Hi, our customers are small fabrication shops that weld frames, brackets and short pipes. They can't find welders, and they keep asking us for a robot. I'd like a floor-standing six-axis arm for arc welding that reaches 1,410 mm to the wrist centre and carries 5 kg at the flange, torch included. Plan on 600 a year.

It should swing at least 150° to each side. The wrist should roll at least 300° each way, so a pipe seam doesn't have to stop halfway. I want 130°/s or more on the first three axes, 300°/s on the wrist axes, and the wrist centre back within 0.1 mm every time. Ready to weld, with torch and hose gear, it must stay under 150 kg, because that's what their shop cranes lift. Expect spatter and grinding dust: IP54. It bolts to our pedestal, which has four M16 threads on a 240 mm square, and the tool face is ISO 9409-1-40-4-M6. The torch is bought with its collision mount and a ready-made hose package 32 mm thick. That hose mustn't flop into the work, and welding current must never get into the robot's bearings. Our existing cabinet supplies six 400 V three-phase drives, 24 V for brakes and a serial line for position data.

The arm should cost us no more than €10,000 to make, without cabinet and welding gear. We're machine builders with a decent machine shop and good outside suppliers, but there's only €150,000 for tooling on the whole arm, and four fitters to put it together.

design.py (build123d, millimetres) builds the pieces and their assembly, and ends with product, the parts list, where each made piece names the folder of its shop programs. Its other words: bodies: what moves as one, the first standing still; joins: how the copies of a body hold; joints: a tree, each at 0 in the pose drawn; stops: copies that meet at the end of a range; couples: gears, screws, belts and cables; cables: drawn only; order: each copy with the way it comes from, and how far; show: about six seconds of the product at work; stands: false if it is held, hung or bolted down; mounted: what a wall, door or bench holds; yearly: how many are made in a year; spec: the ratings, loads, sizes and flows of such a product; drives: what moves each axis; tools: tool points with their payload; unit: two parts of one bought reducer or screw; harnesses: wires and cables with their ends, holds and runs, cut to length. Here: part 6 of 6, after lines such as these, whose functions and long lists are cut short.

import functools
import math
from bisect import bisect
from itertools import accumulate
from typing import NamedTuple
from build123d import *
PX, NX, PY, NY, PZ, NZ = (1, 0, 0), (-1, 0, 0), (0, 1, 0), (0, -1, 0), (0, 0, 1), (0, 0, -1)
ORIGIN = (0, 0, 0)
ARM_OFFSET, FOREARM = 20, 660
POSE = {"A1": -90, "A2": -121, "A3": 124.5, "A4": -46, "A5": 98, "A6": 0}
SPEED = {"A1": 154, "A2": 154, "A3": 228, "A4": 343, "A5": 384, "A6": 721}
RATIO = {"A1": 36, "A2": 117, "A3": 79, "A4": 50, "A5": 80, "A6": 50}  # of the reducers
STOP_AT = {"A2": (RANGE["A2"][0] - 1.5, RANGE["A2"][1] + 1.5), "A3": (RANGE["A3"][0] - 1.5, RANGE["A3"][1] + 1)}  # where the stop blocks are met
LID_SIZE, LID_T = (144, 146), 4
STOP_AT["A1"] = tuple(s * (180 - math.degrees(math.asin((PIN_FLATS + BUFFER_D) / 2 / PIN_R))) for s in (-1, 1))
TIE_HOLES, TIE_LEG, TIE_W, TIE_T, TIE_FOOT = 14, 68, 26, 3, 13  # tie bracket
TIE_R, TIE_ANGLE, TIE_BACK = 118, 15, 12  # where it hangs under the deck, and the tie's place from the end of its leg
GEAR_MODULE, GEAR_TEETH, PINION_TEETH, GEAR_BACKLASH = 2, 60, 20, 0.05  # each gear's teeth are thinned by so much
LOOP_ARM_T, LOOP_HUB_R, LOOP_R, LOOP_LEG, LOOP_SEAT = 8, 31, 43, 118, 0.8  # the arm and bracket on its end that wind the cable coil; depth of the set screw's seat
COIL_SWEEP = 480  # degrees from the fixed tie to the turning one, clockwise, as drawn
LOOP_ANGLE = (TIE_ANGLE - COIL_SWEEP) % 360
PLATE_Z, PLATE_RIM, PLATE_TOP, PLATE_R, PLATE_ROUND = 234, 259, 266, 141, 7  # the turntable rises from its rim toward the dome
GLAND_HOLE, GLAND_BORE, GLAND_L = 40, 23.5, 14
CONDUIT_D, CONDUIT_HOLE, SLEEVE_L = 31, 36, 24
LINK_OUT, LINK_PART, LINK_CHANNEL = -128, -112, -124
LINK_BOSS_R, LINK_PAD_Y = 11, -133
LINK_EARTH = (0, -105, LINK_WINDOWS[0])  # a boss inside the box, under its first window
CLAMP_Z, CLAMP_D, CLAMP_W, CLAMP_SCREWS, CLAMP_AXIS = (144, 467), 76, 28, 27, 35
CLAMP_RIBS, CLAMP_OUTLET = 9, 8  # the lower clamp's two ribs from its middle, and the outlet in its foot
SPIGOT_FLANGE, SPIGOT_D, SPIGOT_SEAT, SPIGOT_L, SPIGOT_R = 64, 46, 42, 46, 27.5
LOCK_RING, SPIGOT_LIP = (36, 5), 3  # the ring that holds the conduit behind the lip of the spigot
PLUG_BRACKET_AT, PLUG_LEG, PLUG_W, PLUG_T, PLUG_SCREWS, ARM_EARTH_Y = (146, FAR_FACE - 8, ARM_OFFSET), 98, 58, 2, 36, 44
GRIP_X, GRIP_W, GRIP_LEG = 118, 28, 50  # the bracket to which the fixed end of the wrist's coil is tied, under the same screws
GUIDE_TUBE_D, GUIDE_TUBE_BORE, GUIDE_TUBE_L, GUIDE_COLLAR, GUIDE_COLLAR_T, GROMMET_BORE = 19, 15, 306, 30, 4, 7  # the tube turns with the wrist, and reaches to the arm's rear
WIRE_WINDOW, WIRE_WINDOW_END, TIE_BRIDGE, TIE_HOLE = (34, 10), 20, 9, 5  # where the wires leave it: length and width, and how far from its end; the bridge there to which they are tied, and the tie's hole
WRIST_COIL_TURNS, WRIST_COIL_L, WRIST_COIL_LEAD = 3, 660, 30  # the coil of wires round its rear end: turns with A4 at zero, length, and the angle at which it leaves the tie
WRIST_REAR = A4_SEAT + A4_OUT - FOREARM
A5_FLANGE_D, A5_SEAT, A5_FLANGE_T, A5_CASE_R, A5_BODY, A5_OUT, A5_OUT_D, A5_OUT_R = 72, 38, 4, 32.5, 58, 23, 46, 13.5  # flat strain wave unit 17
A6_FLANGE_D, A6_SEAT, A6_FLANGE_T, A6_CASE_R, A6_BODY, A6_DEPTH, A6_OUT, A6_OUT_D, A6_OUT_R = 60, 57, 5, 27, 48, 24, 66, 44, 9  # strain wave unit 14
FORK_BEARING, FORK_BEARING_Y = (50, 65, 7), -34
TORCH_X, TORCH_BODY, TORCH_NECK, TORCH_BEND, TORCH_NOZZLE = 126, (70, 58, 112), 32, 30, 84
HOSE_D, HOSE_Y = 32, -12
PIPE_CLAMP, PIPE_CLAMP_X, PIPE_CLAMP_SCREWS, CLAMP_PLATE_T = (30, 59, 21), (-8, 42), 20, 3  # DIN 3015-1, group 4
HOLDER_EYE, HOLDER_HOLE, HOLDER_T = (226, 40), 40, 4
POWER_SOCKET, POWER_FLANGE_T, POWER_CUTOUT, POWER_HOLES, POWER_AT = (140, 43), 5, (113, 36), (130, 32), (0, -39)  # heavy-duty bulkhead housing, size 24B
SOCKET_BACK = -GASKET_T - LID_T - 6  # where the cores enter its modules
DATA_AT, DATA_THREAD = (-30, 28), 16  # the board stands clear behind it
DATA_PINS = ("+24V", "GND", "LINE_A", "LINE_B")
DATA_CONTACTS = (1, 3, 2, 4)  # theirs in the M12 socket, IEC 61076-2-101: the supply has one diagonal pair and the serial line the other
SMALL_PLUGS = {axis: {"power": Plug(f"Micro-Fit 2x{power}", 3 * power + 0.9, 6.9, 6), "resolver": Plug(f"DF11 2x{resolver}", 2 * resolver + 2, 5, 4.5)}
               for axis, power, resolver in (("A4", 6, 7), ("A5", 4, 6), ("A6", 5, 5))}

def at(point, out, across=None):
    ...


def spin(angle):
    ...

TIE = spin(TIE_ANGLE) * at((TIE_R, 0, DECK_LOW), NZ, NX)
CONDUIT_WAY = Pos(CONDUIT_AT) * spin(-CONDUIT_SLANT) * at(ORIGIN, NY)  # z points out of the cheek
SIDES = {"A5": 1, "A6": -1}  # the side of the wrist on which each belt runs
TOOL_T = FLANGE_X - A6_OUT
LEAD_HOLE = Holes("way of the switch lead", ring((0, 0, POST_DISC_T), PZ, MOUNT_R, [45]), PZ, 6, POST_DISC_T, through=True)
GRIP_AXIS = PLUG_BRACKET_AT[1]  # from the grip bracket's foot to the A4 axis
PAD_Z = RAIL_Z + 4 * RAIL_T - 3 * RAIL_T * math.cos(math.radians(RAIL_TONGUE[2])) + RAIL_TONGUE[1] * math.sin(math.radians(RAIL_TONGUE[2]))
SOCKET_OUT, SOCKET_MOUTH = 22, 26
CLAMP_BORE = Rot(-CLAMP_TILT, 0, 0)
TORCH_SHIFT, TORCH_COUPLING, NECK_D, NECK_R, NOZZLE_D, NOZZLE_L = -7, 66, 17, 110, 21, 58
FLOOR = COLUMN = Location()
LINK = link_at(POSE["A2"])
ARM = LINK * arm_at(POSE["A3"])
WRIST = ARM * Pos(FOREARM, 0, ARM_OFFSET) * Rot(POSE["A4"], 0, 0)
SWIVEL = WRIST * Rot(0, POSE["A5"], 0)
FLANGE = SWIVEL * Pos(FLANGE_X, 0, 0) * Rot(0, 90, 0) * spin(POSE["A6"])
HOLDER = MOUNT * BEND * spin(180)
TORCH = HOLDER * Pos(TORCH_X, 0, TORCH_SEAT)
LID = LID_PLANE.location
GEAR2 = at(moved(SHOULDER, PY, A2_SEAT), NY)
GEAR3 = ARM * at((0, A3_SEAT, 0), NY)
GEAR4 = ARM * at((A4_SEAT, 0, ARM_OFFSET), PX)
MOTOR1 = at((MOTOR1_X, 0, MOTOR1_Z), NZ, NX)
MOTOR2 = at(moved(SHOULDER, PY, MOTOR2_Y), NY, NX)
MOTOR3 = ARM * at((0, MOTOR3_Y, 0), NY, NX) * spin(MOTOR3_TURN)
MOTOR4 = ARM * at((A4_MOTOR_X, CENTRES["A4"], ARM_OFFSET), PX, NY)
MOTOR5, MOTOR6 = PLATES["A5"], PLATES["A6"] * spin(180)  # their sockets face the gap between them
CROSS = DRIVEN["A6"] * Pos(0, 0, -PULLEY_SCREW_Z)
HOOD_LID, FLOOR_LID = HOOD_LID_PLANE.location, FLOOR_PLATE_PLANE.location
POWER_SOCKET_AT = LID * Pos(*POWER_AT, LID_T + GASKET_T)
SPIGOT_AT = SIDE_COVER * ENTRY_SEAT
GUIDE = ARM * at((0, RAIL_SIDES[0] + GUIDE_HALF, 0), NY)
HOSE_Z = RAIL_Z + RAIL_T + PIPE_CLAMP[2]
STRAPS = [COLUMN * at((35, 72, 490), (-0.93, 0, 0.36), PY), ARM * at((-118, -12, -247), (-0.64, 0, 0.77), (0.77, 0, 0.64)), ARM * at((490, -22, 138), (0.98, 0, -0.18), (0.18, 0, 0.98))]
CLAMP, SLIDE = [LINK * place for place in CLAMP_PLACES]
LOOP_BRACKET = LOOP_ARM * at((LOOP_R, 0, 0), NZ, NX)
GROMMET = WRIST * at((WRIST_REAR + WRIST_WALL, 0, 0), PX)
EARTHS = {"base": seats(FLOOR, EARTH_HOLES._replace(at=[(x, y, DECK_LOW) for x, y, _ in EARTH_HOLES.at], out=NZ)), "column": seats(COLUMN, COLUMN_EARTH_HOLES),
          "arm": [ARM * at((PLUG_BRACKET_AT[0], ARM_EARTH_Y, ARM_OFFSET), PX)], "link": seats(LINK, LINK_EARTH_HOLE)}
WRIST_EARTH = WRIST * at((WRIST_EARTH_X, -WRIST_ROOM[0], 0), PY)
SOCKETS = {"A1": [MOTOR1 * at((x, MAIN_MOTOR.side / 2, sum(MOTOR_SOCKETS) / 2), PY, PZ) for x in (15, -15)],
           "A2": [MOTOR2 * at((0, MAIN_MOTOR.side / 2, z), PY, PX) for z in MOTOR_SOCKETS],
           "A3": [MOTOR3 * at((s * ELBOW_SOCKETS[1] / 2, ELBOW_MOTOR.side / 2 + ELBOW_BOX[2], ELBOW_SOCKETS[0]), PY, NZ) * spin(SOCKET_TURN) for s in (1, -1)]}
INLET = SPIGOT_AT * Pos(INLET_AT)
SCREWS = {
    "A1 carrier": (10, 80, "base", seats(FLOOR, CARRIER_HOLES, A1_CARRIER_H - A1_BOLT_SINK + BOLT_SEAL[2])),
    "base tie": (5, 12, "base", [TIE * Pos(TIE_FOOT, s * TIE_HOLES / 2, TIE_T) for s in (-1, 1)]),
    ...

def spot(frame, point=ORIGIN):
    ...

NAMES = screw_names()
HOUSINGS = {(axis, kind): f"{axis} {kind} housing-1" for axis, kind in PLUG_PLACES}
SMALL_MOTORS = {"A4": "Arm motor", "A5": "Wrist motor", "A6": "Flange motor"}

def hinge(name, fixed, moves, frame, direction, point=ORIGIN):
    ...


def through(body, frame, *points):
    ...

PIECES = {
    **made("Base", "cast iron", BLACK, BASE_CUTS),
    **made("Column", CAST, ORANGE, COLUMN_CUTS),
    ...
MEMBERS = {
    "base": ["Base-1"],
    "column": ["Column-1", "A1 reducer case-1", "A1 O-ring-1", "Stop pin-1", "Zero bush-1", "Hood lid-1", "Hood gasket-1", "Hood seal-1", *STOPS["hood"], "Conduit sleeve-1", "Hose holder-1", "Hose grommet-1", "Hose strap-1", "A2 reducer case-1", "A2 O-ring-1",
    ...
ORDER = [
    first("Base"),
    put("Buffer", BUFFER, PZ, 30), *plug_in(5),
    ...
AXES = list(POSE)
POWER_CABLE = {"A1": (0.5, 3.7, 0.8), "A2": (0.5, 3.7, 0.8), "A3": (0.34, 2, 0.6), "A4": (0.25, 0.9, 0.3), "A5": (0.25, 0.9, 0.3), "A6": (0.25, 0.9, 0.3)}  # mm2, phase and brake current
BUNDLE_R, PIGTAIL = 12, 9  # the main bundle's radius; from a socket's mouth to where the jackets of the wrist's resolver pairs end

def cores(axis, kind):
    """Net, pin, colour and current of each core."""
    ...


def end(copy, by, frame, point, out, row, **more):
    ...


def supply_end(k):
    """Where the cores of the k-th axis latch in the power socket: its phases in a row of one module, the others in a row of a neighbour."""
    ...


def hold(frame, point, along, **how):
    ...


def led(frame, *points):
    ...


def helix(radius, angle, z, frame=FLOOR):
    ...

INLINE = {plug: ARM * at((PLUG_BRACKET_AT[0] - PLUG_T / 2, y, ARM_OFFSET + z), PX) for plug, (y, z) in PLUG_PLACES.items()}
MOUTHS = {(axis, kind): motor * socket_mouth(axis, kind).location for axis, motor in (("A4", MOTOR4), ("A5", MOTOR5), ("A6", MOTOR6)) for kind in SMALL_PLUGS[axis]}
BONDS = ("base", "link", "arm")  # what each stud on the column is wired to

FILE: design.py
ROBOT_ENDS = {
    # the cores end in turned crimp contacts that latch in the socket's modules
    **{f"{axis} supply": supply_end(k) for k, axis in enumerate(AXES)},
    **{f"{axis} input": {"board": "Resolver board-1", "ref": f"J{k}", "keyed": "by a label on each plug and socket"} for k, axis in enumerate(AXES, 2)},
    **{f"{axis} {kind}": end(f"{socket}-{first_copy + k}", "M23", SOCKETS[axis][k], (SOCKET_MOUTH, 0, SOCKET_OUT), PX, PY, keyed="by its insert", fitted_in_place=axis == "A3")
       for axis, socket, first_copy in (("A1", "Main motor socket", 1), ("A2", "Main motor socket", 3), ("A3", "Elbow motor socket", 1)) for k, kind in enumerate(("resolver", "power"))},
    **{f"A4 {kind}": end("Arm motor-1", plug.name, MOUTHS["A4", kind], ORIGIN, PZ, PX) for kind, plug in SMALL_PLUGS["A4"].items()},
    **{f"{axis} {kind}": end(HOUSINGS[axis, kind], SMALL_PLUGS[axis][kind].name, place, ORIGIN, PZ, PX, mates=f"Wrist.{axis} {kind} inlet") for (axis, kind), place in INLINE.items()},
    **{f"column to {body}": end("Column-1", "ring M6", place, ORIGIN, NX, PZ) for body, place in zip(BONDS, EARTHS["column"])},
    "base earth": end("Base-1", "ring M6", EARTHS["base"][1], ORIGIN, PY, PZ),
    "link earth": end("Link arm-1", "ring M6", EARTHS["link"][0], ORIGIN, PY, PZ, fitted_in_place=True),
    "arm earth": end("Plug bracket-1", "ring M6", EARTHS["arm"][0], ORIGIN, PY, PZ),
}
ROBOT_HOLDS = {
    "base tie": hold(TIE, (BUNDLE_R + TIE_T, 0, TIE_LEG - TIE_BACK), PY, tie="Tie bracket-1"),
    "loop tie": hold(LOOP_BRACKET, (-BUNDLE_R, 0, LOOP_LEG - TIE_BACK), PY, tie="Loop bracket-1"),
    "hood": hold(HOOD_LID, (0, 0, LID_T - GLAND_L / 2), PZ, by="Hood seal-1", after="Hood seal-1"),
    "earth fork": hold(COLUMN, (64, 152, 334), (0.7, 0.1, -0.7)),
    "sleeve": hold(CONDUIT_WAY, (0, 0, -SLEEVE_L / 2), PZ, by="Conduit sleeve-1", after="Conduit sleeve-1"),
    "lower clamp": hold(CLAMP * CLAMP_BORE, (0, 0, -CLAMP_RIBS), PZ, by="Clamp saddle-1"),
    "outlet": hold(CLAMP * CLAMP_BORE, ORIGIN, PZ),
    "second rib": hold(CLAMP * CLAMP_BORE, (0, 0, CLAMP_RIBS), PZ, by="Clamp saddle-1"),
    "spigot": hold(SPIGOT_AT, (0, 0, SPIGOT_L - SPIGOT_LIP - LOCK_RING[1] / 2), NZ, by="Conduit lock ring-1", after="@spigot"),
    "inlet": hold(INLET, (0, 0, -3), NZ, by="Inlet seal-1", after="Inlet seal-1"),
}
# A1 bends the cables and hardly twists them. They lie in the base as a coil in a greased glide braid, from the fixed tie to the one that turns with the column, and the coil
# winds and unwinds like a clock spring. From there up, cables and tube turn together.
COIL_L, COIL_STEPS = 730, 11
COIL = [helix(103 - 48 * k / COIL_STEPS + 15 * math.sin(math.pi * k / COIL_STEPS), TIE_ANGLE - COIL_SWEEP * k / COIL_STEPS, 90 - 62 * k / COIL_STEPS) for k in range(1, COIL_STEPS)]
RISER = [*[helix(radius, LOOP_ANGLE - angle, z) for radius, angle, z in ((44, 45, 39), (25, 85, 73), (8, 110, 118))], [0, 0, 150], [0, 0, 295], [10, 6, 338], [30, 36, 362]]
# A closed corrugated conduit of polyurethane keeps spatter off the cables from the column to the arm. The sleeve, the lower clamp and the spigot keep it lengthwise and
# let it swivel; it slides in the upper ring, so the run along the link arm shares the bend of A3. It is in two lengths that end in the lower clamp, and the link arm's
# earth wire leaves between them, through the clamp's foot. The elbow's loop is wider, so that A3 folds back without a kink
CONDUIT, SHOULDER_LOOP, ELBOW_LOOP = "conduit 23", 430, 860
ROBOT_RUNS = [
    *[[f"{axis} {start}", length, "base tie"] for k, axis in enumerate(AXES) for start, length in (("supply", 235 + 7 * k), ("input", 245 - 7 * k))],
    {"via": ["base tie", COIL_L, *COIL, "loop tie", 455, *RISER, "hood"], "cover": "braid"},
    ["hood", 295, [20, 150, 368], [-50, 145, 345], "A1 power"], ["hood", 315, [15, 155, 368], [-75, 150, 340], "A1 resolver"],
    ["hood", 180, [10, 150, 355], "A2 power"], ["hood", 220, [0, 165, 355], "A2 resolver"],
    {"via": ["hood", 110, [42, 120, 362], "earth fork", 270, [125, 140, 296], [162, 80, 288], [162, 20, 286], "sleeve"], "cover": "braid"},
    {"via": ["sleeve", SHOULDER_LOOP, *led(CONDUIT_WAY, (0, 0, 70)), [122, -190, 335], [117, -195, 410], *led(CLAMP * CLAMP_BORE, (0, 0, -45)), "lower clamp"], "cover": CONDUIT},
    ["lower clamp", CLAMP_RIBS, "outlet", CLAMP_RIBS, "second rib"],
    {"via": ["second rib", ELBOW_LOOP, *led(CLAMP * CLAMP_BORE, (0, 0, 45)), *led(CLAMP, (0, 0, 160)), *led(SLIDE, *[(0, 0, z) for z in (-45, -15, 15, 45)]),
             [-115, -200, 915], [-60, -240, 975], *led(SPIGOT_AT, (-20, 20, 140)), "spigot"], "cover": CONDUIT},
    *[["spigot", length, *led(SPIGOT_AT, (side, -4, 24), (side, -16, 8), (side, -36, -5)), *led(ARM, (175 + side, -52, -48), (170 + side, -10, -56), (165 + side, 70, -60), *turn), f"A3 {kind}"]
      for kind, side, length, turn in (("power", -4, 370, [(140, 128, -72), (100, 150, -80)]), ("resolver", 4, 425, [(148, 140, -72), (85, 168, -86)]))],
    ["spigot", 50, "inlet"],
    *[["inlet", 185, *led(ARM, (166, -5, z), (168, 35, z)), f"A4 {kind}"] for kind, z in (("power", 40), ("resolver", 0))],
    *[["inlet", 102 if kind == "power" else 78, f"{axis} {kind}"] for axis, kind in INLINE],
    ["base earth", 110, "base tie"], *[["earth fork", 195, f"column to {body}"] for body in BONDS], ["inlet", 145, "arm earth"],
    ["outlet", 90, *led(LINK, (0, LINK_PAD_Y - 15, CLAMP_Z[0]), (0, LINK_CHANNEL + 5, CLAMP_Z[0]), (0, LINK_EARTH[1] + 2, CLAMP_Z[0] + 14)), "link earth"],
]

# The wrist's harness is plugged to its bracket on the bench and threaded forward from there; the motors' housings go on afterwards.
WRIST_ENDS = {
    **{f"{axis} {kind} inlet": end(HOUSINGS[axis, kind], SMALL_PLUGS[axis][kind].name, place, ORIGIN, NZ, PX, mates=f"Robot.{axis} {kind}", after="Earth nut-1") for (axis, kind), place in INLINE.items()},
    **{f"{axis} {kind}": end(f"{SMALL_MOTORS[axis]}-1", SMALL_PLUGS[axis][kind].name, MOUTHS[axis, kind], ORIGIN, PZ, PX, after=f"@{axis} motor", fitted_in_place=True) for axis, kind in INLINE},
    **{f"{axis} pairs inlet": hold(INLINE[axis, "resolver"], (0, 0, -PIGTAIL), NZ, on=HOUSINGS[axis, "resolver"], by="strip") for axis in SIDES},
    **{f"{axis} pairs": hold(MOUTHS[axis, "resolver"], (0, 0, PIGTAIL), PZ, on=f"{SMALL_MOTORS[axis]}-1", by="strip", after=f"@{axis} motor") for axis in SIDES},
    "bracket earth": end("Plug bracket-1", "ring M6", EARTHS["arm"][0], (0, 0, -PLUG_T), PY, NZ, after="Earth nut-1"),
    "wrist earth": end("Wrist housing-1", "ring M4", WRIST_EARTH, ORIGIN, NX, PZ, fitted_in_place=True),
}
LEADS = {"power": "power", "resolver": "pairs"}
# The wrist's wires turn with the guide tube, untwisted, leave it by its window and are tied to its end. From there they lie round it as a loose coil in a greased
# glide braid, up to the fixed tie on the grip bracket. A4 winds and unwinds this coil, so it mostly bends them.
ROLL = ARM * at((0, 0, ARM_OFFSET), PX)  # z lies on the A4 axis
WRIST_BUNDLE_R, WRIST_COIL_R, WRIST_COIL_STEPS = 4, 35, 12 * WRIST_COIL_TURNS
TUBE_REAR = FOREARM + WRIST_REAR + GUIDE_COLLAR_T - GUIDE_TUBE_L
TUBE_TIE = (GUIDE_TUBE_D / 2 + WRIST_BUNDLE_R, 0, TUBE_REAR + TIE_BRIDGE / 2)
TIE_SHIFT = (TIE_BRIDGE + TIE_HOLE) / 2 * math.tan(math.radians(WRIST_COIL_LEAD))  # the tie lies slantwise, through its hole and round the tube's end
GRIP_TIE = (GRIP_AXIS - GRIP_LEG + TIE_BACK, 0, GRIP_X - WRIST_BUNDLE_R)
WRIST_HOLDS = {
    "bracket": hold(ROLL, GRIP_TIE, NY, tie="Grip bracket-1"),
    "tube tie": hold(ROLL * spin(POSE["A4"]) * Pos(TUBE_TIE) * Pos(0, TIE_SHIFT, 0) * Rot(X=WRIST_COIL_LEAD), ORIGIN, NY, tie="Guide tube-1"),
    "wrist": hold(GROMMET, (0, 0, -2), PZ, by="Grommet-1"),
}
WRIST_COIL = [helix(min(WRIST_COIL_R, TUBE_TIE[0] + 4 * k), POSE["A4"] + (360 * WRIST_COIL_TURNS - POSE["A4"]) * k / WRIST_COIL_STEPS, TUBE_TIE[2] + (GRIP_TIE[2] - TUBE_TIE[2]) * k / WRIST_COIL_STEPS, ROLL)
              for k in range(WRIST_COIL_STEPS - 1, 0, -1)]
WINDOW_WAY = [helix(radius, POSE["A4"] - angle, TUBE_REAR + x, ROLL) for radius, angle, x in ((14, 50, 7), (14, 105, 15), (13, 155, 26), (6, 180, 38), (0, 180, 55), (0, 180, 150))]
INLET_WAYS = {  # from each plug to the fixed tie: length and way
    ("A5", "power"): (55, [(16, 23, 127), (27, 24, 120)]),
    ("A5", "resolver"): (85, [(-6, 27, 126), (12, 33, 126), (27, 27, 119)]),
    ("A6", "power"): (95, [(20, -20, 128), (30, -2, 130), (30, 20, 128), (30, 22, 117)]),
    ("A6", "resolver"): (125, [(-6, -26, 126), (16, -26, 126), (28, -4, 130), (30, 18, 132), (30, 26, 121)]),
}
WRIST_RUNS = [
    *[[f"{axis} {LEADS[kind]} inlet", length, *led(ROLL, *points), "bracket"] for (axis, kind), (length, points) in INLET_WAYS.items()],
    *[[f"{axis} resolver{side}", PIGTAIL - 4, f"{axis} pairs{side}"] for axis in SIDES for side in ("", " inlet")],
    ["bracket earth", 70, *led(ROLL, (40, 30, 132), (33, 24, 117)), "bracket"],
    {"via": ["bracket", WRIST_COIL_L, *WRIST_COIL, "tube tie", 335, *WINDOW_WAY, "wrist"], "cover": "braid"},
    ["wrist", 55, "wrist earth"],
    *[["wrist", length, *led(WRIST, (-245, 7 * side, 29 * up), (-225, 14 * side, 32 * up), (-178, 14 * side, 32 * up), (turn, 20 * side, 21 * up)), f"{axis} {LEADS[kind]}"]
      for axis, side, turn, length in (("A5", -1, -168, 155), ("A6", 1, -151, 175)) for kind, up in (("power", 1), ("resolver", -1))],
]
HARNESSES = [
    # Through A4 the motors have single fine-stranded wires, and each resolver four miniature twisted pairs with spiral screens.
    # Where their jackets end, the four drain wires meet in a solder sleeve, and one goes on to the plug.
    {"name": "Wrist", "after": NAMES["wrist earth"][0], "ends": WRIST_ENDS, "holds": WRIST_HOLDS, "runs": WRIST_RUNS,
     "wires": [["PE", "bracket earth.1", "wrist earth.1", "1 mm2 flex PTFE green-yellow"],
               *[[net, f"{axis} power inlet.{pin}", f"{axis} power.{pin}", f"AWG24 flex PTFE 600 V {colour}", amps] for axis in SIDES for net, pin, colour, amps in cores(axis, "power")],
               *[[net, f"{axis} pairs{side}.{pin}", f"{axis} resolver{side}.{pin}", f"AWG30 flex PTFE {colour}", amps] for axis in SIDES for side in ("", " inlet") for net, pin, colour, amps in cores(axis, "resolver")]],
     "cables": [{"kind": "2x0.05 screened FEP robot cable", "d": 1.5, "from": f"{axis} pairs inlet", "to": f"{axis} pairs", "cores": [[net, pin, pin, colour, amps] for net, pin, colour, amps in (*lines[k:k + 2], lines[-1])]}
                for axis in SIDES for lines in [cores(axis, "resolver")] for k in range(0, len(lines) - 1, 2)]},
    {"name": "Robot", "after": NAMES["hood lid"][-1], "ends": ROBOT_ENDS, "holds": ROBOT_HOLDS, "runs": ROBOT_RUNS,
     "wires": [["PE", f"column to {body}.1", f"{body} earth.1", "2.5 mm2 flex green-yellow"] for body in BONDS],
     "cables": [{"kind": f"{size} screened ETFE robot cable", "from": f"{axis} {start}", "to": f"{axis} {kind}", "cores": [[net, pin, pin, colour, amps] for net, pin, colour, amps in cores(axis, kind)]}
                for axis in AXES for kind, start, size in (("power", "supply", f"6x{POWER_CABLE[axis][0]}"), ("resolver", "input", "8x0.14"))]},
    {"name": "Data", "after": NAMES["board"][-1], "runs": [["socket", 150, *led(LID, (-34, 5, -17), (-39, -17, -19), (-43, -30, -38), (-48, -20, -60), (-52, 0, -58)), "board"]],
     "ends": {"socket": end("Data socket-1", "solder", LID, (*DATA_AT, LID_T - 12), (0, -0.8, -0.6), PX, pitch=2.5), "board": {"board": "Resolver board-1", "ref": "J1"}},
     "cables": [{"kind": "4x0.14 screened cable", "from": "socket", "to": "board", "cores": [[net, str(contact), str(k), colour, 0.5] for k, (net, contact, colour) in enumerate(zip(DATA_PINS, DATA_CONTACTS, ("brown", "blue", "white", "black")), 1)]}]},
    {"name": "Earth", "after": NAMES["base earth"][-1], "runs": [["socket", 200, "stud"]], "wires": [["PE", "socket.1", "stud.1", "2.5 mm2 green-yellow"]],
     "ends": {"socket": end("Power socket-1", "ferrule", POWER_SOCKET_AT, (POWER_CUTOUT[0] / 2 - 6, 10, SOCKET_BACK + 3), NZ, PY), "stud": end("Base-1", "ring M6", EARTHS["base"][0], ORIGIN, PY, PZ)}},
    {"name": "Collision switch", "runs": [["switch", 120, "torch"]],
     "ends": {"switch": end("Collision mount-1", "lead", HOLDER, (*LEAD_HOLE.at[0][:2], 0), PZ, PX, pitch=1), "torch": end("Torch drive-1", "M8 3", TORCH, (TORCH_SHIFT - TORCH_BODY[0] / 2 + 0.7, 0, 20), NX, PY, fitted_in_place=True)},
     "cables": [{"kind": "2x0.14 cable", "from": "switch", "to": "torch", "cores": [["COLLISION_A", "1", "1", "brown", 0.02], ["COLLISION_B", "2", "3", "blue", 0.02]]}]},
]

HOSE_PACKAGE = (
    through("column", COLUMN, ((176, -80, HOSE_D / 2), (0.5, 0.6, 0.6)), ((232, 10, 130), (0.12, 0.45, 0.88)), ((*HOLDER_EYE, PLATE_Z), PZ), ((262, 62, 380), PZ), ((180, 74, 482), NX))
    + through("column", STRAPS[0], (ORIGIN, PZ))
    + through("column", COLUMN, ((-160, 58, 576), (-0.82, -0.18, 0.54)))
    + through("arm", STRAPS[1], (ORIGIN, PZ))
    + through("arm", GUIDE, ((-174, -150, 0), (-0.2, 0.98, 0)), ((-188, -48, 0), PY), ((-153, 45, 0), (0.72, 0.7, 0)))
    + through("arm", ARM, ((PIPE_CLAMP_X[0] - 40, HOSE_Y - 2, HOSE_Z - 1), (1, 0.15, 0.1)), ((PIPE_CLAMP_X[0], HOSE_Y, HOSE_Z), PX), ((PIPE_CLAMP_X[1] + 12, HOSE_Y, HOSE_Z), PX), ((160, HOSE_Y, 128), (0.96, 0, 0.28)), ((278, HOSE_Y, PAD_Z + HOSE_D / 2), PX))
    + through("arm", STRAPS[2], (ORIGIN, PZ))
    + through("arm", ARM, ((690, -48, 76), (0.82, -0.12, -0.56)))
    + through("flange", TORCH, ((0, 0, -TORCH_COUPLING), PZ))
)
CONTROL_LEAD = (
    through("arm", ARM, ((290, HOSE_Y + 22, 160), (1, 0, 0.1)), ((500, -8, 208), PX), ((745, -50, 156), (0.8, -0.15, -0.6)))
    + through("flange", TORCH, ((38, -6, -130), PZ), ((22, -18, 0), PZ))
)

product = {
    "name": "Six-axis arc-welding robot",
    "yearly": 600,
    "pieces": PIECES,
    "bodies": {body: members + [name for job, screw in SCREWS.items() if screw[2] == body for name in NAMES[job]] for body, members in MEMBERS.items()},
    "joins": [
        ["Shaft seal-1", "Base-1", "press"], ["Stop pin-1", "Column-1", "press"], ["Conduit sleeve-1", "Column-1", "press"], ["Zero bush-1", "Column-1", "press"],
        ["Zero bush-2", "Link arm-1", "press"], ["Zero bush-3", "Link arm-1", "press"], ["Rating plate-1", "Arm-1", "glue"],
        ["Grommet-1", "Wrist housing-1", "press"], ["Collar pin-1", "Wrist housing-1", "press"], ["Tube bush-1", "Plug bracket-1", "snap"], *[[pin, "Arm-1", "press"] for pin in ("Bracket pin-1", "Bracket diamond pin-1")],
        ["Wrist buffer-1", "Wrist housing-1", "press"], ["Fork bearing outer ring-1", "Wrist housing-1", "press"], ["Flange pin-1", "Tool flange-1", "press"],
        ["Fork bearing inner ring-1", "Trunnion-1", "press"], ["Hose grommet-1", "Hose holder-1", "press"], *[[f"Clinch nut-{k}", "Hose rail-1", "press"] for k in (1, 2, 3, 4)],
        *[[name, "Plug bracket-1", "press"] for name in HOUSINGS.values()],  # they latch in their windows with two ears each
        *[[f"Shaft bearing outer ring-{k}", "Trunnion-1", "press"] for k in (1, 2)], *[[f"Shaft bearing inner ring-{k}", "Cross shaft-1", "press"] for k in (1, 2)],
        ["Inlet seal-1", "Side cover-1", "press"], ["Hood seal-1", "Hood lid-1", "press"], ["Conduit lock ring-1", "Conduit spigot-1", "press"], ["Cross shaft seal-1", "Trunnion-1", "press"],
        *[[f"Case pin-{k}", "A1 reducer case-1", "press"] for k in (1, 2)], ["Drive pin-1", "Tool flange-1", "press"], *[[f"Mount pin-{k}", "Collision mount-1", "press"] for k in (1, 2, 3, 4)],
    ],
    "joints": [
        hinge("A1", "base", "column", FLOOR, NZ, (0, 0, PLATE_Z)), hinge("A2", "column", "link", GEAR2, NZ), hinge("A3", "link", "arm", GEAR3, NZ),
        hinge("A4", "arm", "wrist", GEAR4, PZ), hinge("A5", "wrist", "swivel", WRIST, PY), hinge("A6", "swivel", "flange", FLANGE, PZ, (0, 0, -TOOL_T)),
        hinge("A1 input", "column", "A1 input", FLOOR, NZ, (0, 0, PLATE_Z)), hinge("A1 rotor", "column", "A1 rotor", MOTOR1, PZ),
        hinge("A2 rotor", "column", "A2 rotor", MOTOR2, NZ), hinge("A3 rotor", "arm", "A3 rotor", MOTOR3, NZ),
        hinge("A4 input", "arm", "A4 input", GEAR4, PZ), hinge("A4 rotor", "arm", "A4 rotor", MOTOR4, PZ),
        hinge("A5 input", "wrist", "A5 input", WRIST, PY, (0, A5_SEAT, 0)), hinge("A5 rotor", "wrist", "A5 rotor", MOTOR5, PZ),
        hinge("A6 input", "swivel", "A6 input", SWIVEL, PX, (A6_SEAT - 14, 0, 0)), hinge("A6 cross shaft", "swivel", "A6 cross shaft", CROSS, PZ, (0, 0, -FORK_BEARING_Y)), hinge("A6 rotor", "wrist", "A6 rotor", MOTOR6, PZ),
    ],
    "stops": [{"joint": axis, "at": angle - POSE[axis], "between": pair} for axis, pairs in (("A1", [("Stop pin-1", "Buffer-1")] * 2), ("A2", (("Stop block-1", "Column-1"), ("Stop block-2", "Column-1"))), ("A3", (("Small stop block-1", "Arm-1"), ("Stop block-3", "Arm-1"))))
              for angle, pair in zip(STOP_AT[axis], pairs)],
    "couples": [
        *[{"follows": f"{axis} {part}", "drive": axis, "ratio": sign * RATIO[axis], "between": [f"{axis} reducer input-1", f"{axis} reducer {out}-1"], "unit": True}
          for axis, part, sign, out in (("A1", "input", -1, "carrier"), ("A2", "rotor", 1, "carrier"), ("A3", "rotor", 1, "carrier"), ("A4", "input", -1, "output"), ("A5", "input", -1, "output"), ("A6", "input", -1, "output"))],
        {"follows": "A1 rotor", "drive": "A1 input", "ratio": -GEAR_TEETH / PINION_TEETH, "between": ["Pinion-1", "Centre gear-1"]},
        {"follows": "A4 rotor", "drive": "A4 input", "between": ["Pulley-1", "Hollow pulley-1"], "belt": "A4 belt-1"},
        {"follows": "A5 rotor", "drive": "A5 input", "between": ["Pulley-2", "Plain pulley-1"], "belt": "A5 belt-1"},
        {"follows": "A6 cross shaft", "drive": "A6 input", "ratio": -1, "between": ["Mitre gear-1", "Mitre gear-2"]},
        {"follows": "A6 rotor", "drive": "A6 cross shaft", "between": ["Pulley-3", "Plain pulley-2"], "belt": "A6 belt-1"},
    ],
    "drives": [{"joint": axis, "by": [f"{motor}-{k}", f"{motor} shaft-{k}"], "rated": rated, "peak": peak, "speed": SPEED[axis], "brake": True, **({"with": "A5"} if axis == "A6" else {})}
               for axis, motor, k, rated, peak in (("A1", "Main motor", 1, 400, 980), ("A2", "Main motor", 2, 440, 1030), ("A3", "Elbow motor", 1, 165, 410), ("A4", "Arm motor", 1, 19, 56), ("A5", "Wrist motor", 1, 22, 43), ("A6", "Flange motor", 1, 5.4, 18))],
    # With this torch fitted the controller keeps the nozzle off the base
    "tools": [{"on": "Tool flange-1", "at": spot(FLANGE), "payload_kg": 5}],
    "cables": [{"d": HOSE_D, "finish": "#34373b rubber", "through": HOSE_PACKAGE}, {"d": 9, "finish": "black rubber", "through": CONTROL_LEAD}],
    "harnesses": HARNESSES,
    "order": ORDER,
    "show": [
        {"move": {"A1": 90, "A2": 22, "A3": -18, "A4": 46, "A5": -48, "A6": 40}, "seconds": 1.5},
        {"move": {"A1": 66, "A2": 52, "A3": -22, "A4": 30, "A5": -62, "A6": 70}, "seconds": 1},
        {"move": {"A1": 112, "A2": 55, "A3": -26, "A4": 62, "A5": -58, "A6": 110}, "seconds": 2, "steady": True},
        {"move": {"A1": 160, "A2": 24, "A3": -30, "A4": 46, "A5": -30, "A6": 30}, "seconds": 1},
        {"move": {axis: 0 for axis in POSE}, "seconds": 1.8},
    ],
    "stands": False,
    "mounted": ["Base-1"],  # by four M16 anchors
    "spec": {"grams": 133000, "volts": 400, "ip": 54, "mates": [["Tool flange-1", "PCD 40"]]},  # 127 kg, and an estimated 6 kg of torch and hose gear
}
